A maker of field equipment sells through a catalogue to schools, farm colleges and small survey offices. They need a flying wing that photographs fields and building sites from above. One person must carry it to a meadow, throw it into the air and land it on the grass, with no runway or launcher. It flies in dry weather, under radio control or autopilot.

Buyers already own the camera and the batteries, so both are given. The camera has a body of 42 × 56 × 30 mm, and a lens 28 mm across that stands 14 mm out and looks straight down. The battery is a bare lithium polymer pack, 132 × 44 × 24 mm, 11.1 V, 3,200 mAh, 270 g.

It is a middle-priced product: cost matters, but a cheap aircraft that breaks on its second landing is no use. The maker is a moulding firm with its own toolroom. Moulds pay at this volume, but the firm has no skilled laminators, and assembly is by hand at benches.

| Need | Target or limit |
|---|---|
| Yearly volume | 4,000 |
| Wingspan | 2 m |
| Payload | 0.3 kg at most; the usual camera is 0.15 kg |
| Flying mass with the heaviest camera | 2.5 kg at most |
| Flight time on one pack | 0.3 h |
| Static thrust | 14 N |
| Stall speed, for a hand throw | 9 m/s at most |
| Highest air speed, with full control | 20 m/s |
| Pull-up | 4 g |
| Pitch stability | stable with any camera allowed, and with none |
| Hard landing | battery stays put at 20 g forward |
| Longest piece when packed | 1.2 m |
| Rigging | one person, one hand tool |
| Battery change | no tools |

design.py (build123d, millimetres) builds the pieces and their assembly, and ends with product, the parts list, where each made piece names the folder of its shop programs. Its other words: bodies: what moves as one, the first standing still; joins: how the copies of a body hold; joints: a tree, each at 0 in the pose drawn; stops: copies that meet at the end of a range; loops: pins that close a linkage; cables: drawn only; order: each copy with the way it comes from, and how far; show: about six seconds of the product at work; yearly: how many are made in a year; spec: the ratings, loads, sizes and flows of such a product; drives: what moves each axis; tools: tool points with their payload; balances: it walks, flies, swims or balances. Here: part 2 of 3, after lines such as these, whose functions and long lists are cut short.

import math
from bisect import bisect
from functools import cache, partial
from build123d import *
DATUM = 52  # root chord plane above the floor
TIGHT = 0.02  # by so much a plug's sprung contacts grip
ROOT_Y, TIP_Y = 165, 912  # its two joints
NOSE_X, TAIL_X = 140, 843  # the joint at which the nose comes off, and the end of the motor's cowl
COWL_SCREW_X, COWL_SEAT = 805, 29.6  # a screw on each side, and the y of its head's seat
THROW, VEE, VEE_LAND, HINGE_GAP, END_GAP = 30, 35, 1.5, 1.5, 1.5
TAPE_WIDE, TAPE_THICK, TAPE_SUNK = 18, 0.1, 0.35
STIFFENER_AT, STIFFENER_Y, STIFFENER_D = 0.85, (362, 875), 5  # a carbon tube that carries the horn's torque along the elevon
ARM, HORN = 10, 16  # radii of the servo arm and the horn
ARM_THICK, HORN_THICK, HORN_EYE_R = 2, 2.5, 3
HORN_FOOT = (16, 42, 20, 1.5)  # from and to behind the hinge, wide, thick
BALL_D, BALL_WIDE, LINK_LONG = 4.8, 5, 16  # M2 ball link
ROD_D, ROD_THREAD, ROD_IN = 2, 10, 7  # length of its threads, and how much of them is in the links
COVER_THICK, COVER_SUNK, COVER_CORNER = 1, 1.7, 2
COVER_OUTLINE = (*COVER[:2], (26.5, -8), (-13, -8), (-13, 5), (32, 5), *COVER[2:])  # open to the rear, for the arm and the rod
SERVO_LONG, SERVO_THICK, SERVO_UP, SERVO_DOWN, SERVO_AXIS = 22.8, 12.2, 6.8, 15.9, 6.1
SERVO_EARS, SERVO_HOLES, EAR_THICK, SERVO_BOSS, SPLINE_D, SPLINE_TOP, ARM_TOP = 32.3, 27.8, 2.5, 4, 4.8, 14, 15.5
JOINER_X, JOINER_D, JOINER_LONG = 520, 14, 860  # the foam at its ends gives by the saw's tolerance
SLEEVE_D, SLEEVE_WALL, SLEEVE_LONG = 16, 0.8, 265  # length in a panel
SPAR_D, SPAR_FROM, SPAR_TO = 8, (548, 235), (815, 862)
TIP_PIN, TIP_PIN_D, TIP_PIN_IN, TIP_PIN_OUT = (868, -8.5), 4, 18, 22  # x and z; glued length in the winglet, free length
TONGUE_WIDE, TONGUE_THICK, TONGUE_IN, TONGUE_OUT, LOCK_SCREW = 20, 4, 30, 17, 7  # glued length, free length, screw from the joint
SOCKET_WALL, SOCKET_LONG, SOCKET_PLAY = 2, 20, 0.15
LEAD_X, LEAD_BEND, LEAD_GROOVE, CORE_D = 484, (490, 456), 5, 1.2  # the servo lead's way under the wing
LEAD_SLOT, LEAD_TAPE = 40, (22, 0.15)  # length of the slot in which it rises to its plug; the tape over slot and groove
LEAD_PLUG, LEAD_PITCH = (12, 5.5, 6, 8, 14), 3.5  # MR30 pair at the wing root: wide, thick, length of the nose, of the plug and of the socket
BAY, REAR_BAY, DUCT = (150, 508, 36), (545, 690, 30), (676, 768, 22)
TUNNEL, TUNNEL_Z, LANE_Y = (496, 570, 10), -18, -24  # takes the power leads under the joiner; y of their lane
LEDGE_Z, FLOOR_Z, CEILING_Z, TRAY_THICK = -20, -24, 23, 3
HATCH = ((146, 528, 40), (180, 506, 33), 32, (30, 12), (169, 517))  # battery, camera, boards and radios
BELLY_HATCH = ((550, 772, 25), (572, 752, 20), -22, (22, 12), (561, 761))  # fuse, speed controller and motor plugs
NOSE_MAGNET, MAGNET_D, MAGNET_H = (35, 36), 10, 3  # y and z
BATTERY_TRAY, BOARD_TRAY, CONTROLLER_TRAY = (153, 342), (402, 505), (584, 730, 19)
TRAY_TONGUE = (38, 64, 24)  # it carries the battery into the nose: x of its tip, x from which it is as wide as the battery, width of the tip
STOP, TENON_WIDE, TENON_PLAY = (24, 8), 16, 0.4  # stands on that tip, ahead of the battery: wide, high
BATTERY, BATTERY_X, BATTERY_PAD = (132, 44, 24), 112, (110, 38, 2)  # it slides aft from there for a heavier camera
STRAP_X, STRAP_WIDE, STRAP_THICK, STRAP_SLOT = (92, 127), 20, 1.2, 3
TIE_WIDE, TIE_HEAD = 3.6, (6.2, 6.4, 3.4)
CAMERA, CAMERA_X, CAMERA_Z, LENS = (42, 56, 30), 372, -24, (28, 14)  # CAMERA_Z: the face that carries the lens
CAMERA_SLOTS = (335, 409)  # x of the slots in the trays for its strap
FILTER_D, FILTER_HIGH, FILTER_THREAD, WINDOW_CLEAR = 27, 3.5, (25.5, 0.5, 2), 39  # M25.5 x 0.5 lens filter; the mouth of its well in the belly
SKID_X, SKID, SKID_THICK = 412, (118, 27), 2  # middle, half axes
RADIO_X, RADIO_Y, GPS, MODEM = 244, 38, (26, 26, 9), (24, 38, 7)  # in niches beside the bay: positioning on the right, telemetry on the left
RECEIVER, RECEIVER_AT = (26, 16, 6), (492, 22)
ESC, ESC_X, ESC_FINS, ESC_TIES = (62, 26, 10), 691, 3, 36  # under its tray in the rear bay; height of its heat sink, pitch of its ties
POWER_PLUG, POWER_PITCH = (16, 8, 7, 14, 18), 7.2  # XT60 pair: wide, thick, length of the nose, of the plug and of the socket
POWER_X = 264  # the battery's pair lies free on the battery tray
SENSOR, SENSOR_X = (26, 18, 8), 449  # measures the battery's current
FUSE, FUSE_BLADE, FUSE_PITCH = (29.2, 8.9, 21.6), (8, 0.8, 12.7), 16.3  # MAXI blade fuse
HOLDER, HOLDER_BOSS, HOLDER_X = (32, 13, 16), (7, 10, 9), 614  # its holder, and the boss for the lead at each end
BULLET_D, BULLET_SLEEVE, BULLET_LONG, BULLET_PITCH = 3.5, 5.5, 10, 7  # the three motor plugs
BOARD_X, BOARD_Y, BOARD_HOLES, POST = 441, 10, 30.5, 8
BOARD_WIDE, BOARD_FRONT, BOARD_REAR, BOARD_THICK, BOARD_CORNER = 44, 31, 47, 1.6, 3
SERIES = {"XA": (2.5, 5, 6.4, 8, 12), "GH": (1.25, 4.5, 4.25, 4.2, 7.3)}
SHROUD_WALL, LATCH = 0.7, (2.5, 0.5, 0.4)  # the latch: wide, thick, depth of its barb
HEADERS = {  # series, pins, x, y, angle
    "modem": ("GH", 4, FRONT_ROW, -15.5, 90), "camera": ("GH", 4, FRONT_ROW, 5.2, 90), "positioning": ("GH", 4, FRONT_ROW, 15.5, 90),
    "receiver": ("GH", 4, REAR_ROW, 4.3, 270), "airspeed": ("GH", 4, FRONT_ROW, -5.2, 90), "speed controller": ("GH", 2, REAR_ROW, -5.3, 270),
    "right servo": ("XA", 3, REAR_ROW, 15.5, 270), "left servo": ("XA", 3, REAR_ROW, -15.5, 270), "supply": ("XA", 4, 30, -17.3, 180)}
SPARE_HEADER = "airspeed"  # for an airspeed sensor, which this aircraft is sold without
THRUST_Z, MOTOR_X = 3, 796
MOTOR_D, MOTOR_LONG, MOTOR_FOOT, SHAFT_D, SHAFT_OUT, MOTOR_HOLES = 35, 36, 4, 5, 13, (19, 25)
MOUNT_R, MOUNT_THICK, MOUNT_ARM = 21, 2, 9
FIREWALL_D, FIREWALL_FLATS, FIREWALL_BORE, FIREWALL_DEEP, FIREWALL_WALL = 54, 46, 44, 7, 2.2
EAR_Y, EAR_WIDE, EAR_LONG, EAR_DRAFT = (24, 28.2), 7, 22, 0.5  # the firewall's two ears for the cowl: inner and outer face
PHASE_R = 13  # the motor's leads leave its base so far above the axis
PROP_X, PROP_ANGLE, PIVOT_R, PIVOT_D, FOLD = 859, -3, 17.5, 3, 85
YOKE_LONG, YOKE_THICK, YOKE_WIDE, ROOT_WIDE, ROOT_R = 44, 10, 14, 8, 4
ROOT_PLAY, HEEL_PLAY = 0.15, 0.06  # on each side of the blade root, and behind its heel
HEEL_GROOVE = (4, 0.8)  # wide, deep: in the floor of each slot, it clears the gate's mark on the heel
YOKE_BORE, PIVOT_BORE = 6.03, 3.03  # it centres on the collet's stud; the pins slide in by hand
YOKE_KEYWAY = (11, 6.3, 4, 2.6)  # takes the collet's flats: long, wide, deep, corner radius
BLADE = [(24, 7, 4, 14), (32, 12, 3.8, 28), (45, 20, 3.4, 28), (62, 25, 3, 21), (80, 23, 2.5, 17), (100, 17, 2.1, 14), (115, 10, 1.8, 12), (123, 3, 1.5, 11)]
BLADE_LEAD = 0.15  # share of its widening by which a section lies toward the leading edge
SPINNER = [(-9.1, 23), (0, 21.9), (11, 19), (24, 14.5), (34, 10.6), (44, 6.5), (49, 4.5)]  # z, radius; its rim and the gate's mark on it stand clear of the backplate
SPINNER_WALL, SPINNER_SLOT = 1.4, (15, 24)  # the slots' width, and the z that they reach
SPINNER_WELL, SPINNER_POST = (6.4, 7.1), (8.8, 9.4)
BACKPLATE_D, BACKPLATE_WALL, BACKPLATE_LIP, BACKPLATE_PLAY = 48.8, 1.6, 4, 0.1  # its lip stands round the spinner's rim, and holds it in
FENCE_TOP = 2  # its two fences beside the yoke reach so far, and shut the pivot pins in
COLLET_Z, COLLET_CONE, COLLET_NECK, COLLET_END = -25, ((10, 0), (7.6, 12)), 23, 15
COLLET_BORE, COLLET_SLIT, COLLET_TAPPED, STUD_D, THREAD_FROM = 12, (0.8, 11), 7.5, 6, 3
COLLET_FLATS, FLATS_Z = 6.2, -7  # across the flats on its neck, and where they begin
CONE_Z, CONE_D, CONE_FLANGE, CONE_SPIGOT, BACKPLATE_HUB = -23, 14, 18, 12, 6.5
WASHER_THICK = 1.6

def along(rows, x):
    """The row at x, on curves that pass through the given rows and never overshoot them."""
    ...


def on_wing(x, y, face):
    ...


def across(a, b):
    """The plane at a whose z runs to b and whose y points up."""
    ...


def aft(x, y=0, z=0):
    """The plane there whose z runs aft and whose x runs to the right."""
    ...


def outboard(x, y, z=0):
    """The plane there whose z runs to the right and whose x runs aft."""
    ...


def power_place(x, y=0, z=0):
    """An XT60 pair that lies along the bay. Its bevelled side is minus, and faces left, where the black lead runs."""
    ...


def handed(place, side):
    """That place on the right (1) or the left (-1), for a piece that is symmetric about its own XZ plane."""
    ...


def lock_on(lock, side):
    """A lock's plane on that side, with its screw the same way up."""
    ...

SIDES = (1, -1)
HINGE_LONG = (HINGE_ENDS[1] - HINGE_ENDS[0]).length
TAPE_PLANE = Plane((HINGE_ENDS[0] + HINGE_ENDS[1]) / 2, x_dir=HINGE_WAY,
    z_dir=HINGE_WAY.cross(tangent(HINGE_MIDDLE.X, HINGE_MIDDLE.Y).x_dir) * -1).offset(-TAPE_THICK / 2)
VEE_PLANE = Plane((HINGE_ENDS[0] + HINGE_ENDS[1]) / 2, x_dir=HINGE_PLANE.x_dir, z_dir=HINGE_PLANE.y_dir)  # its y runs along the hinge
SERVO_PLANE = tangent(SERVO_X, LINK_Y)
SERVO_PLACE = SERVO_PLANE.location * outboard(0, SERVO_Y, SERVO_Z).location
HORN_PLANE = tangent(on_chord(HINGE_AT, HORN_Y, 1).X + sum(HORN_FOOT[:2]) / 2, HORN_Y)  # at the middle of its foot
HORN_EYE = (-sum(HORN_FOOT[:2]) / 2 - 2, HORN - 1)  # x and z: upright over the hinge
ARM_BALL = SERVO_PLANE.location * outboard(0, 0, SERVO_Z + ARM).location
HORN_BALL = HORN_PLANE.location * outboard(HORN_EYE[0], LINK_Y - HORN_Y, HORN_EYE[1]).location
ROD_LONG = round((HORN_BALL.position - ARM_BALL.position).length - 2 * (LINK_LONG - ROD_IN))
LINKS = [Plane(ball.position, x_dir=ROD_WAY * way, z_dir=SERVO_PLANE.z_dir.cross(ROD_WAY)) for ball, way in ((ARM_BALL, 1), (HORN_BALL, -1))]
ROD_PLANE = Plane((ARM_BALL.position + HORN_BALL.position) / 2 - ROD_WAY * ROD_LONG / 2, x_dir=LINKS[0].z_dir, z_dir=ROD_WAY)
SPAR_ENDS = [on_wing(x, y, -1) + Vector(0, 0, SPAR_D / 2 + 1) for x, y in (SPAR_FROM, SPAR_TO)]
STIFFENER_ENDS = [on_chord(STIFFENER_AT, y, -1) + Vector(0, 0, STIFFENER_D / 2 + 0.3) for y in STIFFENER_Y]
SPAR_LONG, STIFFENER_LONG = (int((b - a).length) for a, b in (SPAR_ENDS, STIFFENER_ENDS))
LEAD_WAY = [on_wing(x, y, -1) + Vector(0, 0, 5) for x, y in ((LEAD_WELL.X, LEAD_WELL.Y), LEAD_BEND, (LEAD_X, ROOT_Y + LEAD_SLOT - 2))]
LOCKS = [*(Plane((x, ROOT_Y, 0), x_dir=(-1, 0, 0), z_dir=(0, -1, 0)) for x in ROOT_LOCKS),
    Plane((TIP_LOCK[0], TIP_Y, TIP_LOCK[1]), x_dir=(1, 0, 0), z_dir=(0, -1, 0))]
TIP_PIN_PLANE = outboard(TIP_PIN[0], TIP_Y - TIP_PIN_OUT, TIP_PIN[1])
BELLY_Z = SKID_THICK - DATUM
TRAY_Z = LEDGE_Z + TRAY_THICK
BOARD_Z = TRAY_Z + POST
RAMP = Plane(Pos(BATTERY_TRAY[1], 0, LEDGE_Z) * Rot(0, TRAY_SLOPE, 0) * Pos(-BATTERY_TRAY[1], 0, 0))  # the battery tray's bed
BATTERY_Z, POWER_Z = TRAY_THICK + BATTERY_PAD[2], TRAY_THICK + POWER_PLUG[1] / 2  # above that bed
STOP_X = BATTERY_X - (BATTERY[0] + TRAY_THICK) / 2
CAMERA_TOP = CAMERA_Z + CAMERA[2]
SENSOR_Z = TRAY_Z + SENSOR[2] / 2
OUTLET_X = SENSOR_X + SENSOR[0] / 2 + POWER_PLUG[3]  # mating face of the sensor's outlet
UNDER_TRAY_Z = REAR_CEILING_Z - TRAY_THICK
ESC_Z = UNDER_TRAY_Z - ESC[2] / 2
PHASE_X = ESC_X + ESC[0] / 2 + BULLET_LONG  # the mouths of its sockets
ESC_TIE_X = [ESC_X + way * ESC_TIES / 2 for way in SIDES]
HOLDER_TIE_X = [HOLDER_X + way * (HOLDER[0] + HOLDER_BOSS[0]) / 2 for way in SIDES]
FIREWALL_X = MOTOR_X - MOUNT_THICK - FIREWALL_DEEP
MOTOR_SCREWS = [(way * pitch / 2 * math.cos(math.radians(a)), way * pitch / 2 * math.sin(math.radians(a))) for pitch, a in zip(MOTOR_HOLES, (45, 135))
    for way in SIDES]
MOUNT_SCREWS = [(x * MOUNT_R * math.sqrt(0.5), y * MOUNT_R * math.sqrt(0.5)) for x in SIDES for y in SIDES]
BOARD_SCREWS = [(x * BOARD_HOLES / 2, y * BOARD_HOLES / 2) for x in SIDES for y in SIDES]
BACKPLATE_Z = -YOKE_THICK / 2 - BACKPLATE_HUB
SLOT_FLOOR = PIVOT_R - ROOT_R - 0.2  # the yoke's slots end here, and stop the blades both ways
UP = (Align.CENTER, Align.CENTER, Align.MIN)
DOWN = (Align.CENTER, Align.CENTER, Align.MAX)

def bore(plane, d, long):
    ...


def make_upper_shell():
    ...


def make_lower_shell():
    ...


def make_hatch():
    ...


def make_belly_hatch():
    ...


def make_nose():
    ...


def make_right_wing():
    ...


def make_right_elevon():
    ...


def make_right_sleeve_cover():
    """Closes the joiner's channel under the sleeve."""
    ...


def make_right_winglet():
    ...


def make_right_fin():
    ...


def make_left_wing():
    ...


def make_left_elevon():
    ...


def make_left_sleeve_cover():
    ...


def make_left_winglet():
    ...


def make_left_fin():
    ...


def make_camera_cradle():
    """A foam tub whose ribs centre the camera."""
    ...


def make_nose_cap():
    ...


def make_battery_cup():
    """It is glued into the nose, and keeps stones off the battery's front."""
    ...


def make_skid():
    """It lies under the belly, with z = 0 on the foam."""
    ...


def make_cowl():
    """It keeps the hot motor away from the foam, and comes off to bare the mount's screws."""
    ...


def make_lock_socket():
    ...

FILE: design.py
def make_lock_tongue():
    """It lies along y, with the joint at y = 0 and its free end toward -y."""
    with BuildPart() as tongue:
        with BuildSketch(Plane.XY.offset(-TONGUE_THICK / 2)) as outline:
            with Locations((0, (TONGUE_IN - TONGUE_OUT) / 2)):
                Rectangle(TONGUE_WIDE, TONGUE_IN + TONGUE_OUT)
            chamfer(outline.vertices().group_by(Axis.Y)[0], 3)  # lead-in
            with Locations((0, TONGUE_IN - 11)), GridLocations(8.4, 9.5, 2, 2):  # the glue keys into these windows, away from the joint's bending
                RectangleRounded(5, 6.5, 1.5, mode=Mode.SUBTRACT)
        extrude(amount=TONGUE_THICK, taper=1)
        with Locations((0, -LOCK_SCREW)):
            Hole(2)  # for an M3 heat-set insert
    return tongue.part


def make_horn():
    """Its foot lies under z = 0, and its blade leans forward over the hinge."""
    start, end, wide, thick = HORN_FOOT
    half = (end - start) / 2
    with BuildPart() as horn:
        with BuildSketch(Plane.XZ):
            Rectangle(2 * half, thick, align=(Align.CENTER, Align.MAX))
        extrude(amount=wide / 2, both=True, taper=0.6)
        with BuildSketch(Plane.XZ):
            with BuildLine():
                Line((1 - half, -0.5), (half - 2, -0.5))
                CenterArc(HORN_EYE, HORN_EYE_R, 30, 210)
            make_hull()
            with Locations(HORN_EYE):
                Circle(1.1, mode=Mode.SUBTRACT)
        extrude(amount=HORN_THICK / 2, both=True)
    return horn.part


def make_servo_cover():
    with BuildPart() as cover:
        with BuildSketch() as outline:
            Polygon(*COVER_OUTLINE, align=None)
            fillet(outline.vertices(), COVER_CORNER)
        extrude(amount=COVER_THICK)
    return cover.part


def ear_hole(side):
    """The pilot for the cowl's screw, in the firewall's coordinates."""
    return bore(Plane((side * (EAR_Y[0] - 0.5), -THRUST_Z, COWL_SCREW_X - FIREWALL_X), z_dir=(side, 0, 0)), 1.8, 40)


def make_firewall():
    """Its flats key it into the foam."""
    with BuildPart() as firewall:
        with BuildSketch():
            Circle(FIREWALL_D / 2)
            Rectangle(FIREWALL_D + 1, FIREWALL_FLATS, mode=Mode.INTERSECT)
        extrude(amount=FIREWALL_DEEP - 0.5, taper=1)
        with BuildSketch(Plane.XY.offset(FIREWALL_WALL)):
            Circle(FIREWALL_D / 2 - FIREWALL_WALL)
            Rectangle(FIREWALL_D + 1, FIREWALL_FLATS - 2 * FIREWALL_WALL, mode=Mode.INTERSECT)
        extrude(amount=FIREWALL_DEEP, taper=-1, mode=Mode.SUBTRACT)
        fillet(firewall.faces().filter_by(Plane.XY).sort_by(Axis.Z)[1].edges(), 0.8)
        with BuildSketch():  # for the air and the motor's leads
            Circle(FIREWALL_BORE / 2)
            Rectangle(FIREWALL_D, FIREWALL_FLATS - 9, mode=Mode.INTERSECT)
            with Locations(*MOUNT_SCREWS):
                Circle(5.5, mode=Mode.SUBTRACT)
        extrude(amount=FIREWALL_DEEP, mode=Mode.SUBTRACT)
        with BuildSketch(), Locations((0, -THRUST_Z)), GridLocations(sum(EAR_Y), 1, 2, 1):
            RectangleRounded(EAR_Y[1] - EAR_Y[0], EAR_WIDE, 1)
        extrude(amount=EAR_LONG, taper=EAR_DRAFT)
        add([ear_hole(side) for side in SIDES], mode=Mode.SUBTRACT)
        with Locations(*MOUNT_SCREWS):
            Cone(4.4, 4.2, FIREWALL_DEEP, align=UP)
            Hole(2)  # for M3 heat-set inserts
    return firewall.part


def make_sleeve(long):
    with BuildPart() as sleeve:
        with BuildSketch():
            Circle(SLEEVE_D / 2)
            Circle(SLEEVE_D / 2 - SLEEVE_WALL, mode=Mode.SUBTRACT)
        extrude(amount=long)
    return sleeve.part


def make_body_sleeve():
    return make_sleeve(2 * ROOT_Y)


def make_wing_sleeve():
    return make_sleeve(SLEEVE_LONG)


def make_battery_tray():
    """The straps go round its tongue and the battery, and the nose slides over both."""
    x0, x1 = BATTERY_TRAY
    tip, full, narrow = TRAY_TONGUE
    edge = [(tip, narrow / 2), (full, BATTERY[1] / 2), (x1, BATTERY[1] / 2)]
    with BuildPart() as tray:
        with BuildSketch() as outline:
            with Locations(((x0 + x1) / 2, 0)):
                RectangleRounded(x1 - x0, 2 * BAY[2] - 2, 6)
            Polygon(*((x, -y) for x, y in edge), *edge[::-1], align=None)
            fillet([v for v in outline.vertices() if v.X < x0 + 1 and abs(v.Y) < BATTERY[1] / 2 + 1], 3)
            with Locations((STOP_X, 0)):
                Rectangle(TRAY_THICK + TENON_PLAY, TENON_WIDE + TENON_PLAY, mode=Mode.SUBTRACT)
            with Locations((CAMERA_SLOTS[0], 0)):
                SlotCenterToCenter(STRAP_WIDE, STRAP_SLOT, rotation=90, mode=Mode.SUBTRACT)
        extrude(amount=TRAY_THICK)
    return tray.part


def make_battery_stop():
    """It keeps the battery off the nose in a hard landing. Its shoulder is y = 0, and its tenon is glued into the tray."""
    with BuildPart() as stop:
        with BuildSketch() as outline:
            Rectangle(*STOP, align=(Align.CENTER, Align.MIN))
            Rectangle(TENON_WIDE, TRAY_THICK, align=(Align.CENTER, Align.MAX))
            fillet(outline.vertices().group_by(Axis.Y)[-1], 4)
            chamfer(outline.vertices().group_by(Axis.Y)[0], 0.6)  # lead-in
        extrude(amount=TRAY_THICK)
    return stop.part


def make_board_tray():
    x0, x1 = BOARD_TRAY
    with BuildPart() as tray:
        with BuildSketch():
            with Locations(((x0 + x1) / 2, 0)):
                RectangleRounded(x1 - x0, 2 * BAY[2] - 2, 6)
            with Locations((BOARD_X, BOARD_Y)):
                RectangleRounded(20, 20, 5, mode=Mode.SUBTRACT)  # for lightness
                with Locations(*BOARD_SCREWS):
                    Circle(1.7, mode=Mode.SUBTRACT)
            with Locations((CAMERA_SLOTS[1], 0)):
                SlotCenterToCenter(STRAP_WIDE, STRAP_SLOT, rotation=90, mode=Mode.SUBTRACT)
        extrude(amount=TRAY_THICK)
    return tray.part


def make_controller_tray():
    """Speed controller and fuse holder are tied under it."""
    x0, x1, half = CONTROLLER_TRAY
    ties = [*((x, ESC[1]) for x in ESC_TIE_X), *((x, HOLDER_BOSS[1]) for x in HOLDER_TIE_X)]
    with BuildPart() as tray:
        with BuildSketch():
            with Locations(((x0 + x1) / 2, 0)):
                RectangleRounded(x1 - x0, 2 * half, 4)
            with Locations(*[(x, side * (wide + STRAP_SLOT) / 2) for x, wide in ties for side in SIDES]):
                SlotCenterToCenter(TIE_WIDE + 0.4, STRAP_SLOT, mode=Mode.SUBTRACT)
        extrude(amount=TRAY_THICK)
    return tray.part


def make_flight_controller():
    """The bare board, with the origin in the middle of its four holes."""
    with BuildPart() as board:
        with BuildSketch():
            with Locations(((BOARD_REAR - BOARD_FRONT) / 2, 0)):
                RectangleRounded(BOARD_FRONT + BOARD_REAR, BOARD_WIDE, BOARD_CORNER)
            with Locations(*BOARD_SCREWS):
                Circle(1.6, mode=Mode.SUBTRACT)
            for series, pins, x, y, angle in HEADERS.values():
                if series == "XA":  # its pins go through the board
                    with Locations(Location((x, y), angle)), GridLocations(SERIES[series][0], 1, pins, 1):
                        Circle(0.475, mode=Mode.SUBTRACT)
        extrude(amount=BOARD_THICK)
    return board.part


# ---------------------------------------------------------------- propeller and mount

def make_cross_mount():
    with BuildPart() as mount:
        with BuildSketch() as outline:
            for angle in (45, 135):
                SlotCenterToCenter(2 * MOUNT_R - 1, MOUNT_ARM, rotation=angle)
            fillet([v for v in outline.vertices() if Vector(v).length < MOUNT_ARM], 6)
            Circle(4, mode=Mode.SUBTRACT)  # clears the shaft's circlip
            with Locations(*MOUNT_SCREWS, *MOTOR_SCREWS):
                Circle(1.7, mode=Mode.SUBTRACT)
        extrude(amount=MOUNT_THICK)
    return mount.part


def collet_cone(z):
    """Radius of the taper at z."""
    (d0, _), (d1, long) = COLLET_CONE
    return (d0 + (d1 - d0) * (z - COLLET_Z) / long) / 2


# Turned profiles: radius and z
TAPER_END = COLLET_Z + COLLET_CONE[1][1]
COLLET_OUTSIDE = [(collet_cone(COLLET_Z), COLLET_Z), (collet_cone(TAPER_END), TAPER_END), (collet_cone(TAPER_END), COLLET_Z + COLLET_NECK - 0.8),
                  (STUD_D / 2, COLLET_Z + COLLET_NECK), (STUD_D / 2, COLLET_END - 0.6), (STUD_D / 2 - 0.6, COLLET_END)]
CONE_END = BACKPLATE_Z + BACKPLATE_HUB  # its spigot passes through the backplate, so that the nut clamps metal only
CONE_OUTSIDE = [(CONE_D / 2 - 0.5, CONE_Z), (CONE_D / 2, CONE_Z + 0.5), (CONE_D / 2, BACKPLATE_Z - 4), (CONE_FLANGE / 2, BACKPLATE_Z - 2),
    (CONE_FLANGE / 2, BACKPLATE_Z), (CONE_SPIGOT / 2, BACKPLATE_Z), (CONE_SPIGOT / 2, CONE_END - 0.3), (CONE_SPIGOT / 2 - 0.3, CONE_END)]
CONE_INSIDE = [(collet_cone(CONE_Z), CONE_Z), (collet_cone(TAPER_END - 2), TAPER_END - 2), (collet_cone(TAPER_END - 2), CONE_END)]


def make_collet():
    """The nut draws its slit taper into the drive cone, which shuts it on the motor's shaft.
    Its flats key it to the yoke, by which it is held while the nut is turned."""
    with BuildPart() as collet:
        with BuildSketch(Plane.XZ):
            Polygon((0, COLLET_Z), *COLLET_OUTSIDE, (0, COLLET_END), align=None)
        revolve(axis=Axis.Z)
        with Locations(Plane((0, 0, COLLET_Z), z_dir=(0, 0, -1))):
            CounterSinkHole(SHAFT_D / 2, SHAFT_D / 2 + 0.3, COLLET_BORE - 0.5, 90)
            Hole(SHAFT_D / 2 - 0.1, COLLET_BORE + 0.2)  # the drill goes deeper than the reamer
        with Locations((0, 0, COLLET_END)):
            CounterSinkHole(1.5, 1.8, COLLET_TAPPED, 90)  # M3, for the spinner's screw
            Hole(1.25, COLLET_TAPPED + 2)
        with Locations((0, 0, COLLET_Z)):
            Box(COLLET_SLIT[0], 20, COLLET_SLIT[1], align=UP, mode=Mode.SUBTRACT)
        with Locations((0, 0, FLATS_Z)), PolarLocations(COLLET_FLATS / 2, 2, 90):
            Box(5, 20, COLLET_NECK, align=(Align.MIN, Align.CENTER, Align.MIN), mode=Mode.SUBTRACT)
    return collet.part


def make_drive_cone():
    with BuildPart() as cone:
        with BuildSketch(Plane.XZ):
            Polygon(*CONE_OUTSIDE, *CONE_INSIDE[::-1], align=None)
        revolve(axis=Axis.Z)
    return cone.part


def make_yoke():
    with BuildPart() as yoke:
        with BuildSketch(Plane.XZ):
            RectangleRounded(YOKE_LONG, YOKE_THICK, ROOT_R)
            with GridLocations(2 * PIVOT_R, 1, 2, 1):
                Circle(PIVOT_BORE / 2, mode=Mode.SUBTRACT)
        extrude(amount=YOKE_WIDE / 2, both=True)
        with PolarLocations(SLOT_FLOOR, 2):
            Box(20, ROOT_WIDE + 2 * ROOT_PLAY, 2 * YOKE_THICK, align=(Align.MIN, Align.CENTER, Align.CENTER), mode=Mode.SUBTRACT)
            Box(2 * HEEL_GROOVE[1], HEEL_GROOVE[0], 2 * YOKE_THICK, mode=Mode.SUBTRACT)
        Hole(YOKE_BORE / 2)
        long, wide, deep, corner = YOKE_KEYWAY
        with BuildSketch(Plane.XY.offset(-YOKE_THICK / 2)):
            RectangleRounded(long, wide, corner)
        extrude(amount=deep, mode=Mode.SUBTRACT)
    return yoke.part


def blade_section(radius):
    """The plane of the blade's section there, with x from the leading to the trailing edge; and chord and thickness."""
    chord, thick, angle = along(BLADE, radius)
    to_trail = Vector(0, 1, 0).rotate(Axis.X, angle)
    return Plane((radius - PIVOT_R, 0, 0), x_dir=to_trail, z_dir=(1, 0, 0)), chord, thick


BLADE_STATIONS = [BLADE[0][0] + (BLADE[-1][0] - BLADE[0][0]) * k / 22 for k in range(23)]


def make_blade():
    """The origin is its pivot; it points along x, folds toward z and runs toward -y."""
    sections = []
    for radius in BLADE_STATIONS:
        plane, chord, thick = blade_section(radius)
        turns = [(math.sin(k * math.pi / 16), math.cos(k * math.pi / 16)) for k in range(32)]
        points = [plane.from_local_coords((chord / 2 * s - BLADE_LEAD * (chord - BLADE[0][1]),
            thick / 2 * c * (1 - 0.15 * s + 1.2 * s**12) - 0.03 * chord * c * c)) for s, c in turns]  # blunt edges, which fill
        sections.append(Wire([Edge.make_spline(points, periodic=True, parameters=list(range(33)))]))
    heel, neck = PIVOT_R - SLOT_FLOOR - HEEL_PLAY, BLADE[0][0] - PIVOT_R + 2
    toe = Vector(-heel, 0, YOKE_THICK / 2 - 0.6).rotate(Axis.Y, FOLD)  # meets the slot's floor when the blade is folded
    with BuildPart() as blade:
        with BuildSketch(Plane.XZ):
            Circle(ROOT_R)
            Polygon((-heel, -ROOT_R + 0.8), (-heel + 0.2, -ROOT_R), (0, -ROOT_R), (neck, -2.1), (neck, 2.1), (toe.X + 1, toe.Z - 1), (toe.X, toe.Z),
                (0, ROOT_R), (-heel, 0.5), align=None)
        extrude(amount=ROOT_WIDE / 2, both=True)
        with BuildSketch():  # draft on the cheeks
            Rectangle(40, ROOT_WIDE - 0.01)
        extrude(amount=6, both=True, taper=0.6, mode=Mode.INTERSECT)
        add(Solid.make_loft(sections))
        add(blade_pivot_hole(), mode=Mode.SUBTRACT)
    return blade.part


def blade_pivot_hole():
    return bore(outboard(0, -ROOT_WIDE), PIVOT_D + 0.2, 60)


def spinner_cone(wall=0):
    """The spinner's outside, or what lies a wall further in."""
    rows = [(radius - 1.06 * wall, z) for z, radius in SPINNER[:-2 if wall else None]]
    with BuildPart() as cone:
        with BuildSketch(Plane.XZ):
            with BuildLine():
                Spline(*rows)
                tip = [(4.4, SPINNER[-2][0] - 0.5), (0, SPINNER[-2][0] - 0.5)] if wall else [(0, rows[-1][1])]
                Polyline(rows[-1], *tip, (0, rows[0][1]), rows[0])
            make_face()
        revolve(axis=Axis.Z)
    return cone.part.rotate(Axis.Z, 90)


def spinner_slots():
    """The yoke and the folding blades pass through these."""
    wide, top = SPINNER_SLOT
    with BuildPart() as slots:
        with BuildSketch(Plane.YZ) as outline:
            Polygon((-wide / 2 - 0.6, SPINNER[0][0] - 1), (wide / 2 + 0.6, SPINNER[0][0] - 1), (wide / 2 - 0.4, top), (0.4 - wide / 2, top), align=None)
            fillet(outline.vertices().group_by(Axis.Y)[-1], 4)
        extrude(amount=40, both=True)
    return slots.part


def spinner_post():
    with BuildPart() as post:
        with Locations((0, 0, COLLET_END)):
            Cone(*(d / 2 for d in SPINNER_POST), SPINNER[-2][0] - COLLET_END, align=UP)
    return post.part


def spinner_well():
    """The M3 screw goes down this to its seat."""
    with BuildPart() as well:
        with Locations((0, 0, COLLET_END + 2)):
            Cone(*(d / 2 for d in SPINNER_WELL), SPINNER[-1][0] - COLLET_END, align=UP)
            Cylinder(1.7, 3, align=DOWN)
    return well.part


def make_spinner():
    with BuildPart() as spinner:
        add(spinner_cone())
        add([spinner_cone(SPINNER_WALL), spinner_slots()], mode=Mode.SUBTRACT)
        add(spinner_post())
        add(spinner_well(), mode=Mode.SUBTRACT)
    return spinner.part


def make_backplate():
    """Its lip holds the spinner's two lobes in against their spin, and its fences key it to the yoke."""
    bore_r, lip, rim = CONE_SPIGOT / 2 + BACKPLATE_PLAY / 2, SPINNER[0][1] + BACKPLATE_PLAY, BACKPLATE_D / 2
    web = BACKPLATE_Z + BACKPLATE_WALL
    with BuildPart() as fences:
        Cylinder(lip - 1, BACKPLATE_WALL, align=DOWN)
        with BuildSketch(), GridLocations(1, YOKE_WIDE + BACKPLATE_WALL + BACKPLATE_PLAY, 1, 2):
            RectangleRounded(2 * PIVOT_R, BACKPLATE_WALL, 0.5)
        extrude(amount=FENCE_TOP - web, taper=0.6)
        fillet([edge for foot in fences.faces().filter_by(Plane.XY).sort_by(Axis.Z)[1].inner_wires() for edge in foot.edges()], BACKPLATE_WALL / 2)
        Hole(bore_r + BACKPLATE_PLAY)
    with BuildPart() as plate:
        with BuildSketch(Plane.XZ) as section:
            Polygon((bore_r, BACKPLATE_Z), (rim, BACKPLATE_Z), (rim - 0.1, web + BACKPLATE_LIP), (lip + 0.35, web + BACKPLATE_LIP),
                    (lip + 0.05, web + BACKPLATE_LIP - 0.6), (lip, web), (bore_r + BACKPLATE_WALL + 0.1, web), (bore_r + BACKPLATE_WALL, CONE_END),
                    (bore_r, CONE_END), align=None)
            fillet([v for v in section.vertices() if bore_r < v.X < lip + BACKPLATE_PLAY and v.Y < web + 1], 0.7)
        revolve(axis=Axis.Z)
        with Locations((0, 0, web)):
            add(fences.part)
    return plate.part


def make_pushrod():
    with BuildPart() as rod:
        Cylinder(ROD_D / 2, ROD_LONG, align=UP)
    return rod.part

# ---------------------------------------------------------------- bought parts

def make_screw(d, long, head_d, head_high, key=0):
    """A socket head with that key, or a pan head with a cross recess."""
    with BuildPart() as screw:
        Cylinder(head_d / 2, head_high, align=UP)
        fillet(screw.edges().sort_by(Axis.Z)[-1], 0.3 if key else head_high / 2)
        Cylinder(d / 2, long, align=DOWN)
        with BuildSketch(Plane.XY.offset(head_high)):
            if key:
                RegularPolygon(key / 2, 6, major_radius=False)
            else:
                Rectangle(d, d / 4)
                Rectangle(d / 4, d)
        extrude(amount=-head_high / 2, mode=Mode.SUBTRACT)
    return screw.part


def make_nut(d, flats, high):
    with BuildPart() as nut:
        with BuildSketch():
            RegularPolygon(flats / 2, 6, major_radius=False)
            Circle(d / 2, mode=Mode.SUBTRACT)
        extrude(amount=high)
    return nut.part


def make_lock_nut():
    """M6 with a nylon insert."""
    with BuildPart() as nut:
        add(make_nut(STUD_D, 10, 5.2))
        with Locations((0, 0, 5.2)):
            Cone(4.7, 4, 1.8, align=UP)
        Hole(STUD_D / 2)
    return nut.part


def make_tube(d, inside, long, align=UP):
    with BuildPart() as tube:
        Cylinder(d / 2, long, align=align)
        if inside:
            Cylinder(inside / 2, long, align=align, mode=Mode.SUBTRACT)
    return tube.part


def make_case(size, radius=1.5):
    """A unit in a plain case or in shrink sleeve, standing on z = 0."""
    with BuildPart() as case:
        Box(*size, align=UP)
        fillet(case.edges().filter_by(Axis.X), radius)
    return case.part


def make_hinge_tape():
    """Two strips that stick to each other in the gap: one lies on top, and one on both faces of the vee, so that the elevon can peel neither."""
    half, leg, vee = HINGE_GAP / 2, (TAPE_WIDE - HINGE_GAP) / 2 - VEE_LAND, math.radians(VEE)
    slope = TAPE_PLANE.z_dir.get_angle(VEE_PLANE.z_dir)
    front, rear = (Vector(x, x * math.tan(math.radians(slope))) for x in (half, -half))
    knee = Vector(-half, -VEE_LAND)
    foot, inward = knee - Vector(math.sin(vee), math.cos(vee)) * leg, Vector(math.cos(vee), -math.sin(vee)) * TAPE_THICK
    with BuildPart() as tape:
        with BuildSketch(Plane.XZ):
            Rectangle(TAPE_WIDE, TAPE_THICK, rotation=slope)
            Polygon((half, -VEE_LAND - leg), front, rear, knee, foot, foot + inward, knee + Vector(1, -math.tan(vee / 2)) * TAPE_THICK,
                    rear + Vector(1, -1.4) * TAPE_THICK, front + Vector(-1, -1.6) * TAPE_THICK, (half - TAPE_THICK, -VEE_LAND - leg), align=None)
        extrude(amount=(HINGE_LONG - 3) / 2, both=True)
    return tape.part


def make_right_lead_tape():
    """It keeps the servo lead in its groove under the wing."""
    wide, thick = LEAD_TAPE
    well, bend, _ = LEAD_WAY
    line = [Vector(LEAD_X, ROOT_Y + 1), bend, well, well + Vector(3, 10)]
    middles = [a + (b - a) * k / steps for a, b, steps in zip(line, line[1:], (8, 6, 1)) for k in range(steps)] + line[-1:]
    sections = []
    for middle in middles:
        upper = [on_wing(middle.X + k * wide / 2, middle.Y, -1) for k in (-1, 0, 1)]
        sections.append(Wire.make_polygon([*upper, *(point - Vector(0, 0, thick) for point in upper[::-1])]))
    with BuildPart() as tape:
        add(Solid.make_loft(sections, ruled=True))
    return tape.part


def make_left_lead_tape():
    return mirror(make_right_lead_tape(), Plane.XZ)


def make_speed_controller():
    """Its heat sink stands on top, and its three bullet sockets on its rear end."""
    with BuildPart() as controller:
        add(make_case(ESC, 3))
        with Locations((0, 0, ESC[2])), GridLocations(1, 3.6, 1, 6):
            Box(ESC[0] - 12, 1.2, ESC_FINS, align=UP)
        with Locations(aft(ESC[0] / 2, z=ESC[2] / 2)), GridLocations(BULLET_PITCH, 1, 3, 1):
            add(make_tube(BULLET_SLEEVE, BULLET_D - TIGHT, BULLET_LONG))
    return controller.part


def make_current_sensor():
    """Its XT60 outlet stands on its rear end."""
    with BuildPart() as sensor:
        add(make_case(SENSOR))
        with Locations(power_place(OUTLET_X - SENSOR_X, z=SENSOR[2] / 2)):
            add(make_keyed_half(POWER_PLUG, True))
    return sensor.part


def make_fuse_holder():
    with BuildPart() as holder:
        Box(*HOLDER, align=UP)
        fillet(holder.edges().filter_by(Axis.Z), 2)
        add(make_case((HOLDER[0] + 2 * HOLDER_BOSS[0], *HOLDER_BOSS[1:]), 3))
        with Locations((0, 0, HOLDER[2])), GridLocations(FUSE_PITCH, 1, 2, 1):
            Box(FUSE_BLADE[0], FUSE_BLADE[1] - TIGHT, FUSE_BLADE[2] + 0.5, align=DOWN, mode=Mode.SUBTRACT)
    return holder.part


def make_fuse():
    """Its shoulder is z = 0."""
    with BuildPart() as fuse:
        add(make_case(FUSE, 1))
        with GridLocations(FUSE_PITCH, 1, 2, 1):
            Box(*FUSE_BLADE, align=DOWN)
    return fuse.part


def make_motor_plug():
    """A sprung bullet with its sleeve; its shoulder is z = 0."""
    with BuildPart() as plug:
        Cylinder(BULLET_SLEEVE / 2, BULLET_LONG, align=UP)
        Cylinder(BULLET_D / 2, BULLET_LONG - 2, align=DOWN)
        chamfer(plug.edges().sort_by(Axis.Z)[0], 0.6)
    return plug.part


def make_strap(wide, high, band=STRAP_WIDE):
    """It runs under a tray and round what is so wide and high on it; z = 0 is the tray's face."""
    with BuildPart() as strap:
        with BuildSketch(Plane.YZ) as loop:
            with Locations((0, (high - TRAY_THICK) / 2)):
                Rectangle(wide, high + TRAY_THICK)
            fillet(loop.vertices().group_by(Axis.Y)[-1], 3)
            inside = loop.face()
            offset(amount=STRAP_THICK)
            add(inside, mode=Mode.SUBTRACT)
        extrude(amount=band / 2, both=True)
    return strap.part


def make_tie(wide, high):
    with BuildPart() as tie:
        add(make_strap(wide, high, TIE_WIDE))
        with Locations((0, 0, high + STRAP_THICK / 2)):
            Box(*TIE_HEAD, align=UP)
    return tie.part


def make_camera_strap():
    """It comes up through a slot in each tray, under which its ends are glued, and closes over the camera."""
    reach, corner = CAMERA_SLOTS[1] - STRAP_SLOT / 2 - CAMERA_X, CAMERA[0] / 2
    inner = [(reach - 4, LEDGE_Z), (reach, LEDGE_Z), (reach, TRAY_Z), (corner, CAMERA_TOP)]
    outer = [(x + STRAP_THICK * dx, z + STRAP_THICK * dz) for (x, z), (dx, dz) in zip(inner, ((0, -1), (1, -1), (1, 0.3), (0.5, 1)))]
    with BuildPart() as strap:
        with BuildSketch(Plane.XZ):
            Polygon((0, CAMERA_TOP), *inner[::-1], *outer, (0, CAMERA_TOP + STRAP_THICK), align=None)
            mirror(about=Plane.YZ)
        extrude(amount=STRAP_WIDE / 2, both=True)
    return strap.part


def make_battery_pad():
    with BuildPart() as pad:
        Box(*BATTERY_PAD, align=UP)
    return pad.part


def make_camera():
    with BuildPart() as camera:
        Box(*CAMERA, align=UP)
        fillet(camera.edges().filter_by(Axis.Z), 3)
        Cylinder(LENS[0] / 2, LENS[1], align=DOWN)
        with Locations((0, 0, -LENS[1])):
            Cylinder(FILTER_THREAD[0] / 2, FILTER_THREAD[2] + 1, align=UP, mode=Mode.SUBTRACT)
    return camera.part


def make_window():
    """A glass filter in its ring, which screws into the lens; its shoulder is z = 0."""
    d, _, long = FILTER_THREAD
    with BuildPart() as window:
        Cylinder(FILTER_D / 2, FILTER_HIGH, align=DOWN)
        Cylinder(d / 2, long, align=UP)
        Cylinder(d / 2 - 1.2, long, align=UP, mode=Mode.SUBTRACT)
        with Locations((0, 0, -FILTER_HIGH)):
            Cylinder(d / 2 - 1.2, FILTER_HIGH - 2, align=UP, mode=Mode.SUBTRACT)
    return window.part


def make_receiver():
    with BuildPart() as receiver:
        add(make_case(RECEIVER, 1))
        with Locations((RECEIVER[0] / 2 - 2, -5, RECEIVER[2] - 1.5)):  # two aerials at right angles
            Cylinder(0.6, 31, align=UP)
            Cylinder(0.6, 31, rotation=(90, 0, 0), align=UP)
    return receiver.part


def make_gps():
    with BuildPart() as gps:
        Box(*GPS[:2], GPS[2] - 4, align=UP)
        Box(18, 18, GPS[2], align=UP)  # patch aerial
    return gps.part


def make_servo_case():
    middle = SERVO_AXIS - SERVO_LONG / 2
    with BuildPart() as case:
        with BuildSketch(Plane.XY.offset(-SERVO_DOWN)), Locations((middle, 0)):
            RectangleRounded(SERVO_LONG, SERVO_THICK, 0.6)
        extrude(amount=SERVO_DOWN + SERVO_UP)
        with BuildSketch(), Locations((middle, 0)):
            RectangleRounded(SERVO_EARS, SERVO_THICK, 1)
            with GridLocations(SERVO_HOLES, 1, 2, 1):
                Circle(1, mode=Mode.SUBTRACT)
        extrude(amount=EAR_THICK)
        with BuildSketch(Plane.XY.offset(SERVO_UP)):  # covers of the last two gears
            Circle(5.8)
            with Locations((-6.6, 0)):
                Circle(2.8)
        extrude(amount=SERVO_BOSS)
        with Locations((0, 0, SERVO_UP + SERVO_BOSS)):
            Hole(SPLINE_D / 2 + 0.05, 5)
    return case.part


def make_servo_output():
    with BuildPart() as output:
        with Locations((0, 0, SPLINE_TOP)):
            Cylinder(SPLINE_D / 2, SPLINE_TOP - SERVO_UP - SERVO_BOSS + 4.9, align=DOWN)
            Hole(1, 5)
            with PolarLocations(SPLINE_D / 2, 20):
                Box(0.5, 0.3, 2.7, align=DOWN, mode=Mode.SUBTRACT)
    return output.part


def make_servo_arm():
    """It points along x."""
    with BuildPart() as arm:
        with BuildSketch(Plane.XY.offset(ARM_TOP)):
            Circle(3.6)
        extrude(amount=SERVO_UP + SERVO_BOSS + 0.5 - ARM_TOP)
        with BuildSketch(Plane.XY.offset(ARM_TOP)):
            with Locations((ARM / 2, 0)):
                SlotCenterToCenter(ARM, 5)
        extrude(amount=-ARM_THICK)
        with Locations((0, 0), (ARM, 0)):
            Hole(1.1)
        with Locations((0, 0, SPLINE_TOP)):
            Cylinder(SPLINE_D / 2, 5, align=DOWN, mode=Mode.SUBTRACT)
            with PolarLocations(SPLINE_D / 2, 20):
                Box(0.44, 0.26, 2.6, align=DOWN)
    return arm.part


def make_ball():
    with BuildPart() as ball:
        Sphere(BALL_D / 2)
        Cylinder(1.5, BALL_WIDE)
        Hole(1.1)
    return ball.part


def make_ball_link():
    with BuildPart() as link:
        Cylinder(3.7, 2.4)
        with BuildSketch(Plane.XY):
            Polygon((3, 0), (LINK_LONG, 0), (LINK_LONG, 2), (6, 2), (3, 1.1), align=None)
        revolve(axis=Axis.X)
        Sphere(BALL_D / 2 + 0.03, mode=Mode.SUBTRACT)
        add(bore(aft(LINK_LONG - ROD_IN - 2), ROD_D, ROD_IN + 2), mode=Mode.SUBTRACT)
    return link.part


def make_motor_base():
    with BuildPart() as base:
        with BuildSketch():
            Circle(MOTOR_D / 2 - 0.5)
            with PolarLocations(MOTOR_D / 2 - 1, 4):  # air and the leads pass between the arms
                Circle(7, mode=Mode.SUBTRACT)
            with Locations(*MOTOR_SCREWS):
                Circle(1.5, mode=Mode.SUBTRACT)
        extrude(amount=MOTOR_FOOT)
        Cylinder(6.5, MOTOR_LONG - 4, align=UP)  # carries the stator and both ball bearings
        Hole(SHAFT_D / 2 + 0.03)
    return base.part


def make_motor_stator():
    with BuildPart() as stator:
        with BuildSketch(Plane.XY.offset(MOTOR_FOOT + 2)):
            Circle(14)
            Circle(6.5, mode=Mode.SUBTRACT)
            with PolarLocations(12, 12, 15):  # between the twelve coils
                Rectangle(8, 1.2, mode=Mode.SUBTRACT)
        extrude(amount=MOTOR_LONG - MOTOR_FOOT - 7)
        with Locations((0, PHASE_R - 0.7, 0.5)):  # the windings' tails
            Box(8, 2, MOTOR_FOOT + 2, align=UP)
    return stator.part


def make_motor_bell():
    with BuildPart() as bell:
        with BuildSketch(Plane.XY.offset(MOTOR_FOOT + 1)):  # steel ring with fourteen magnets
            Circle(MOTOR_D / 2)
            Circle(MOTOR_D / 2 - 1.5, mode=Mode.SUBTRACT)
            with PolarLocations(15.4, 14):
                Rectangle(2, 5)
        extrude(amount=MOTOR_LONG - MOTOR_FOOT - 4.9)
        with BuildSketch(Plane.XY.offset(MOTOR_LONG)):
            Circle(MOTOR_D / 2)
            with PolarLocations(10, 6):
                Circle(3.2, mode=Mode.SUBTRACT)
        extrude(amount=-3.9)
        Cylinder(SHAFT_D / 2, MOTOR_LONG + SHAFT_OUT, align=UP)
        chamfer(bell.edges().sort_by(Axis.Z)[-1], 0.4)
        with Locations((0, 0, -0.1)):
            Cylinder(3.5, 1, align=DOWN)  # circlip
            Cylinder(SHAFT_D / 2, 2)
    return bell.part


def plug_nose(series, pins, grip=0):
    """The section in which plug and header meet. Two bevelled corners let it in one way round only."""
    pitch, beyond, wide, _, _ = SERIES[series]
    with BuildSketch() as nose:
        Rectangle((pins - 1) * pitch + beyond - 2 * SHROUD_WALL + grip, wide - 2 * SHROUD_WALL + grip)
        chamfer(nose.vertices().group_by(Axis.Y)[0], wide / 5)
    return nose.sketch


def make_header(series, pins):
    """A shrouded header with a catch for the plug's latch; it stands on the board at z = 0."""
    pitch, beyond, wide, high, _ = SERIES[series]
    with BuildPart() as header:
        Box((pins - 1) * pitch + beyond, wide, high, align=UP)
        with BuildSketch(Plane.XY.offset(high)):
            add(plug_nose(series, pins))
        extrude(amount=1 - high, mode=Mode.SUBTRACT)
        with Locations((0, wide / 2, high)):
            Box(LATCH[0], 2 * LATCH[2], 1.2, align=DOWN)
        if series == "XA":
            with GridLocations(pitch, 1, pins, 1):
                Cylinder(0.45, 3, align=DOWN)
    return header.part


def make_plug(series, pins):
    """Its shoulder is z = 0, and its latch hangs down on the +y side."""
    pitch, beyond, wide, high, mated = SERIES[series]
    latch_wide, thick, barb = LATCH
    face, top = wide / 2 + barb + 0.1, mated - high
    with BuildPart() as plug:
        Box((pins - 1) * pitch + beyond, wide, top, align=UP)
        with BuildSketch():
            add(plug_nose(series, pins, TIGHT))
        extrude(amount=1.2 - high)
        with BuildSketch(Plane.YZ):
            Polygon((wide / 2, top), (wide / 2, top - 1), (face, top - 1), (face, -1.25), (face - barb, -1.25), (face, -2.6), (face + thick, -2.6),
                    (face + thick, top), align=None)
        extrude(amount=latch_wide / 2, both=True)
    return plug.part


def make_keyed_half(sizes, plug):
    """One half of an XT60 or MR30 pair, whose bevelled side keys it; the halves meet at z = 0.
    The plug has the female contacts, and the socket's pins stand inside its shroud."""
    wide, thick, nose_long, plug_long, socket_long = sizes
    wall = thick / 8 + (0 if plug else TIGHT / 2)
    with BuildPart() as half:
        with BuildSketch() as outline:
            Rectangle(wide, thick)
            chamfer(outline.vertices().group_by(Axis.X)[-1], thick / 4)
        extrude(amount=-plug_long if plug else socket_long)
        with BuildSketch() as nose:
            Rectangle(wide - 2 * wall, thick - 2 * wall)
            chamfer(nose.vertices().group_by(Axis.X)[-1], thick / 5)
        extrude(amount=nose_long, mode=Mode.ADD if plug else Mode.SUBTRACT)
        if plug:
            chamfer(half.edges().group_by(Axis.Z)[-1], 0.8)  # lead-in
    return half.part


# ---------------------------------------------------------------- assembly

AIR = Location((0, 0, DATUM), (0, 0, 90))
MOTOR = AIR * aft(MOTOR_X, z=THRUST_Z).location
PROP_PLANE = aft(PROP_X, z=THRUST_Z).rotated((PROP_ANGLE, 0, 0))
PROP = AIR * PROP_PLANE.location
BOARD = AIR * Pos(BOARD_X, BOARD_Y, BOARD_Z)
ON_RAMP = AIR * RAMP.location
POWER = ON_RAMP * power_place(POWER_X, z=POWER_Z)
UNDER_TRAY = AIR * Pos(0, 0, UNDER_TRAY_Z) * Rot(180, 0, 0)  # what hangs under the controller tray
LEAD_PLACE = outboard(LEAD_X, ROOT_Y).location * Rot(180, 0, 0)  # its z runs into the body
LOCK_SCREW_PLACE = Plane((0, TONGUE_THICK / 2, LOCK_SCREW), x_dir=(1, 0, 0), z_dir=(0, 1, 0)).location
TONGUE_PLACE = Plane((0, 0, 0), x_dir=(1, 0, 0), z_dir=(0, 1, 0)).location


def pair(*places):
    """The places on the right, then on the left."""
    return [AIR * handed(place, side) for side in SIDES for place in places]


def ports(series, pins, plugged=False):
    """The places of the flight controller's headers of that kind, or of the plugs in them."""
    top = BOARD_THICK + plugged * SERIES[series][3]
    return [BOARD * Location((x, y, top), (0, 0, angle)) for name, (*kind, x, y, angle) in HEADERS.items()
            if kind == [series, pins] and not (plugged and name == SPARE_HEADER)]


if __name__ == "__main__":
    socket_m3x6, socket_m3x5 = (make_screw(3, long, 5.5, 3, 2.5) for long in (6, 5))
    pan_m3x6, pan_m3x5 = (make_screw(3, long, 5.6, 2.4) for long in (6, 5))
    insert, magnet = make_tube(4, 3, 4, DOWN), make_tube(MAGNET_D, 0, MAGNET_H)
    lock_socket, tongue, horn, cover, blade = make_lock_socket(), make_lock_tongue(), make_horn(), make_servo_cover(), make_blade()
    servo_case, servo_output, servo_arm, ball, link = make_servo_case(), make_servo_output(), make_servo_arm(), make_ball(), make_ball_link()
    locks = [AIR * lock_on(lock, side).location for side in SIDES for lock in LOCKS]
    arms, balls = pair(SERVO_PLACE * Rot(0, 0, -90)), pair(ARM_BALL, HORN_BALL)
    covers = [AIR * SERVO_PLANE.offset(-COVER_SUNK).location, AIR * handed(SERVO_PLANE.offset(COVER_THICK - COVER_SUNK), -1) * Rot(180, 0, 0)]
    magnets = [*(Pos(x, 0, HATCH[2] - drop) for drop in (MAGNET_H, 0) for x in HATCH[4]),
               *(aft(NOSE_X - ahead, side * NOSE_MAGNET[0], NOSE_MAGNET[1]).location for ahead in (0, MAGNET_H) for side in SIDES),
               *(Pos(x, 0, BELLY_HATCH[2] - drop) for drop in (0, MAGNET_H) for x in BELLY_HATCH[4])]
    assembly = Compound(children=[
        AIR * make_lower_shell(),  # Lower shell-1
        AIR * make_upper_shell(),  # Upper shell-1
        AIR * make_hatch(),  # Hatch-1
        AIR * make_belly_hatch(),  # Belly hatch-1
        AIR * make_nose(),  # Nose-1
        AIR * make_nose_cap(),  # Nose cap-1
        AIR * make_battery_cup(),  # Battery cup-1
        AIR * make_cowl(),  # Cowl-1
        *[place * make_screw(2.2, 9.5, 4.2, 1.8) for place in pair(outboard(COWL_SCREW_X, COWL_SEAT))],  # Cowl screw
        AIR * make_right_fin(),  # Right fin-1
        AIR * make_left_fin(),  # Left fin-1
        AIR * make_right_wing(),  # Right wing-1
        AIR * make_left_wing(),  # Left wing-1
        AIR * make_right_elevon(),  # Right elevon-1
        AIR * make_left_elevon(),  # Left elevon-1
        AIR * make_right_winglet(),  # Right winglet-1
        AIR * make_left_winglet(),  # Left winglet-1
        AIR * make_right_sleeve_cover(),  # Right sleeve cover-1
        AIR * make_left_sleeve_cover(),  # Left sleeve cover-1
        AIR * make_right_lead_tape(),  # Right lead tape-1
        AIR * make_left_lead_tape(),  # Left lead tape-1
        *[AIR * place * magnet for place in magnets],  # Magnet
        AIR * Pos(SKID_X, 0, BELLY_Z) * make_skid(),  # Skid-1
        AIR * Pos(CAMERA_X, 0, CAMERA_Z - LENS[1]) * make_window(),  # Window-1
        AIR * Pos(CAMERA_X, 0, CAMERA_Z) * make_camera_cradle(),  # Camera cradle-1
        AIR * Pos(CAMERA_X, 0, CAMERA_Z) * make_camera(),  # Camera-1
        AIR * Pos(CAMERA_X, 0, 0) * make_camera_strap(),  # Camera strap-1
        AIR * outboard(JOINER_X, -JOINER_LONG / 2).location * make_tube(JOINER_D, JOINER_D - 2, JOINER_LONG),  # Joiner-1
        AIR * outboard(JOINER_X, -ROOT_Y).location * make_body_sleeve(),  # Body sleeve-1
        *[place * make_wing_sleeve() for place in pair(outboard(JOINER_X, ROOT_Y))],  # Wing sleeve
        *[place * make_tube(SPAR_D, SPAR_D - 2, SPAR_LONG) for place in pair(across(*SPAR_ENDS))],  # Spar
        *[place * lock_socket for place in locks],  # Lock socket
        *[place * TONGUE_PLACE * tongue for place in locks],  # Lock tongue
        *[place * LOCK_SCREW_PLACE * insert for place in locks],  # Lock insert
        *[place * LOCK_SCREW_PLACE * Pos(0, 0, SOCKET_WALL) * socket_m3x5 for place in locks],  # Lock screw
        *[place * make_tube(TIP_PIN_D, 0, TIP_PIN_OUT + TIP_PIN_IN) for place in pair(TIP_PIN_PLANE)],  # Winglet pin
        *[place * make_hinge_tape() for place in pair(VEE_PLANE)],  # Hinge tape
        *[place * make_tube(STIFFENER_D, STIFFENER_D - 1, STIFFENER_LONG) for place in pair(across(*STIFFENER_ENDS))],  # Stiffener
        *[place * horn for place in pair(HORN_PLANE)],  # Horn
        *[place * servo_case for place in pair(SERVO_PLACE)],  # Servo case
        *[place * servo_output for place in arms],  # Servo output
        *[place * servo_arm for place in arms],  # Servo arm
        *[place * Pos(0, 0, ARM_TOP) * make_screw(2, 5, 4, 1.6) for place in arms],  # Arm screw
        *[place * cover for place in covers],  # Servo cover
        *[place * ball for place in balls],  # Ball
        *[place * link for place in pair(*LINKS)],  # Ball link
        *[place * Pos(0, 0, BALL_WIDE / 2) * make_screw(2, 10, 4, 1.6) for place in balls],  # Ball screw
        *[place * Pos(0, 0, -BALL_WIDE / 2 - thick - 1.6) * make_nut(2, 4, 1.6) for place, thick in zip(balls, 2 * (ARM_THICK, HORN_THICK))],  # Ball nut
        *[place * make_pushrod() for place in pair(ROD_PLANE)],  # Pushrod
        *[place * make_keyed_half(LEAD_PLUG, False) for place in pair(LEAD_PLACE)],  # Lead socket
        *[place * make_keyed_half(LEAD_PLUG, True) for place in pair(LEAD_PLACE)],  # Servo plug
        ON_RAMP * make_battery_tray(),  # Battery tray-1
        ON_RAMP * aft(STOP_X - TRAY_THICK / 2, z=TRAY_THICK).location * make_battery_stop(),  # Battery stop-1
        AIR * Pos(0, 0, LEDGE_Z) * make_board_tray(),  # Board tray-1
        AIR * Pos(0, 0, UNDER_TRAY_Z) * make_controller_tray(),  # Controller tray-1
        ON_RAMP * Pos(BATTERY_X, 0, TRAY_THICK) * make_battery_pad(),  # Battery pad-1
        ON_RAMP * Pos(BATTERY_X, 0, BATTERY_Z) * make_case(BATTERY, 3),  # Battery-1
        *[ON_RAMP * Pos(x, 0, TRAY_THICK) * make_strap(BATTERY[1], BATTERY_PAD[2] + BATTERY[2]) for x in STRAP_X],  # Strap
        POWER * make_keyed_half(POWER_PLUG, True),  # Battery plug-1
        POWER * make_keyed_half(POWER_PLUG, False),  # Battery socket-1
        AIR * Pos(SENSOR_X, LANE_Y, TRAY_Z) * make_current_sensor(),  # Current sensor-1
        AIR * power_place(OUTLET_X, LANE_Y, SENSOR_Z) * make_keyed_half(POWER_PLUG, False),  # Controller plug-1
        UNDER_TRAY * Pos(HOLDER_X, 0) * make_fuse_holder(),  # Fuse holder-1
        UNDER_TRAY * Pos(HOLDER_X, 0, HOLDER[2]) * make_fuse(),  # Fuse-1
        *[UNDER_TRAY * Pos(x, 0) * make_tie(*HOLDER_BOSS[1:]) for x in HOLDER_TIE_X],  # Fuse tie
        UNDER_TRAY * Pos(ESC_X, 0) * make_speed_controller(),  # Speed controller-1
        *[UNDER_TRAY * Pos(x, 0) * make_tie(ESC[1], ESC[2] + ESC_FINS) for x in ESC_TIE_X],  # Controller tie
        *[AIR * aft(PHASE_X, k * BULLET_PITCH, ESC_Z).location * make_motor_plug() for k in (-1, 0, 1)],  # Motor plug
        AIR * Pos(*RECEIVER_AT, TRAY_Z) * make_receiver(),  # Receiver-1
        AIR * Pos(RADIO_X, RADIO_Y + GPS[1] / 2, -GPS[2] / 2) * make_gps(),  # Positioning module-1
        AIR * Pos(RADIO_X, -RADIO_Y - MODEM[1] / 2, -MODEM[2] / 2) * make_case(MODEM),  # Telemetry radio-1
        BOARD * make_flight_controller(),  # Flight controller-1
        *[BOARD * Pos(x, y, 0) * make_tube(6, 3, POST, DOWN) for x, y in BOARD_SCREWS],  # Damper
        *[BOARD * Pos(x, y, BOARD_THICK) * pan_m3x5 for x, y in BOARD_SCREWS],  # Board screw
        *[BOARD * Pos(x, y, -POST - TRAY_THICK) * Rot(180, 0, 0) * pan_m3x6 for x, y in BOARD_SCREWS],  # Tray screw
        *[place * make_header("GH", 2) for place in ports("GH", 2)],  # Two-pin header
        *[place * make_header("XA", 3) for place in ports("XA", 3)],  # Three-pin header
        *[place * make_header("GH", 4) for place in ports("GH", 4)],  # Four-pin header
        *[place * make_header("XA", 4) for place in ports("XA", 4)],  # Supply header
        *[place * make_plug("GH", 2) for place in ports("GH", 2, True)],  # Two-pin plug
        *[place * make_plug("XA", 3) for place in ports("XA", 3, True)],  # Three-pin plug
        *[place * make_plug("GH", 4) for place in ports("GH", 4, True)],  # Four-pin plug
        *[place * make_plug("XA", 4) for place in ports("XA", 4, True)],  # Supply plug
        MOTOR * Pos(0, 0, FIREWALL_X - MOTOR_X) * make_firewall(),  # Firewall-1
        MOTOR * Pos(0, 0, -MOUNT_THICK) * make_cross_mount(),  # Cross mount-1
        *[MOTOR * Pos(x, y, -MOUNT_THICK) * insert for x, y in MOUNT_SCREWS],  # Firewall insert
        *[MOTOR * Pos(x, y, 0) * socket_m3x6 for x, y in MOUNT_SCREWS],  # Mount screw
        *[MOTOR * Pos(x, y, -MOUNT_THICK) * Rot(180, 0, 0) * socket_m3x6 for x, y in MOTOR_SCREWS],  # Motor screw
        MOTOR * make_motor_base(),  # Motor base-1
        MOTOR * make_motor_stator(),  # Motor stator-1
        MOTOR * make_motor_bell(),  # Motor bell-1
        PROP * make_collet(),  # Collet-1
        PROP * make_drive_cone(),  # Drive cone-1
        PROP * make_backplate(),  # Backplate-1
        PROP * make_yoke(),  # Yoke-1
        *[PROP * outboard(side * PIVOT_R, -YOKE_WIDE / 2).location * make_tube(PIVOT_D, 0, YOKE_WIDE) for side in SIDES],  # Pivot pin
        *[PROP * Rot(0, 0, angle) * Pos(PIVOT_R, 0, 0) * blade for angle in (0, 180)],  # Blade
        PROP * Pos(0, 0, YOKE_THICK / 2) * make_tube(12, 6.4, WASHER_THICK),  # Propeller washer-1
        PROP * Pos(0, 0, YOKE_THICK / 2 + WASHER_THICK) * make_lock_nut(),  # Propeller nut-1
        PROP * make_spinner(),  # Spinner-1
        PROP * Pos(0, 0, COLLET_END + 2) * make_screw(3, 8, 5.5, 3, 2.5),  # Spinner screw-1
    ])


# ---------------------------------------------------------------- the product

def at(point, side=1):
    """A point of the airframe, on that side, in the product's frame."""
    x, y, z = point
    return [-side * y, x, z + DATUM]


def way(direction, side=1):
    """A direction of the airframe, on that side, in the product's frame."""
    x, y, z = Vector(direction).normalized()
    return [-side * y, x, z]


def copies(name, first, last=None):
    """Names of the copies 1 to first, or first to last."""
    return [f"{name}-{k}" for k in (range(first, last + 1) if last else range(1, first + 1))]


def put(names, source=None, travel=60, side=1):
    return {"put": [names] if isinstance(names, str) else names, **({"from": way(source, side), "travel": travel} if source else {})}


def put_by(names, *moves):
    """A way in of several straight moves, from its place outward."""
    return {"put": [names] if isinstance(names, str) else names, "path": [[-y, x, z] for x, y, z in moves]}


def cable(d, colour, stops, side=1):
    return {"d": d, "finish": f"{colour} rubber", "through": [["airframe", at(point, side), way(heading, side)] for point, heading in stops]}


def thread(d, pitch, start, end, male=False):
    return {"male": male, "d": d, "pitch": pitch, "from": list(start), "to": list(end)}


def made(name, material, finish, **more):
    return {name: {"folder": name.lower().replace(" ", "_"), "material": material, "finish": finish, **more}}


def bought(name, sold_as, material, finish, grams, **more):
    return {name: {"bought": sold_as, "material": material, "finish": finish, "grams": grams, **more}}


AFT, FORWARD, ABOVE, BELOW, RIGHT, LEFT = (1, 0, 0), (-1, 0, 0), (0, 0, 1), (0, 0, -1), (0, 1, 0), (0, -1, 0)
WHITE, BLACK = "white plastic", "black plastic"
WINGS = ((1, "Right", 1), (2, "Left", -1))  # number of the copies, name, side
SERVO = "digital hobby servo micro 13 g, metal gears, 120 deg travel, 0.25 N m, 70 rpm, 6 V 0.9 A"
OUTRUNNER = "brushless outrunner motor 3536, 1250 KV, shaft 5, 11.1 V 40 A"
BALL_LINK = "ball link M2 with 4.8 mm ball"
PORTS = {"Two-pin": ("GH", 2), "Three-pin": ("XA", 3), "Four-pin": ("GH", 4), "Supply": ("XA", 4)}
HEADER_COPIES, PLUG_COPIES = ([copy for name, kind in PORTS.items() for copy in copies(f"{name} {half}", len(ports(*kind, half == "plug")))]
    for half in ("header", "plug"))
FOAM_PIECES = ["Lower shell", "Upper shell", "Hatch", "Belly hatch", "Nose", *(f"{hand} {name}" for _, hand, _ in WINGS
    for name in ("wing", "elevon", "winglet", "fin", "sleeve cover"))]

pieces = {
    **{name: entry for piece in FOAM_PIECES for name, entry in made(piece, "foam", WHITE).items()},  # polyolefin bead foam at CHARGE, steam moulded
    **made("Camera cradle", "foam", "dark grey plastic"),

    **made("Nose cap", "ABS", BLACK),
    **made("Battery cup", "ABS", BLACK),
    **made("Skid", "ABS", WHITE),
    **made("Cowl", "ABS", WHITE),
    **made("Body sleeve", "PVC", "grey plastic"),
    **made("Wing sleeve", "PVC", "grey plastic"),
    **made("Lock socket", "ABS", WHITE),
    **made("Lock tongue", "ABS", WHITE),
    **made("Horn", "ABS", WHITE),
    **made("Servo cover", "ABS", WHITE),
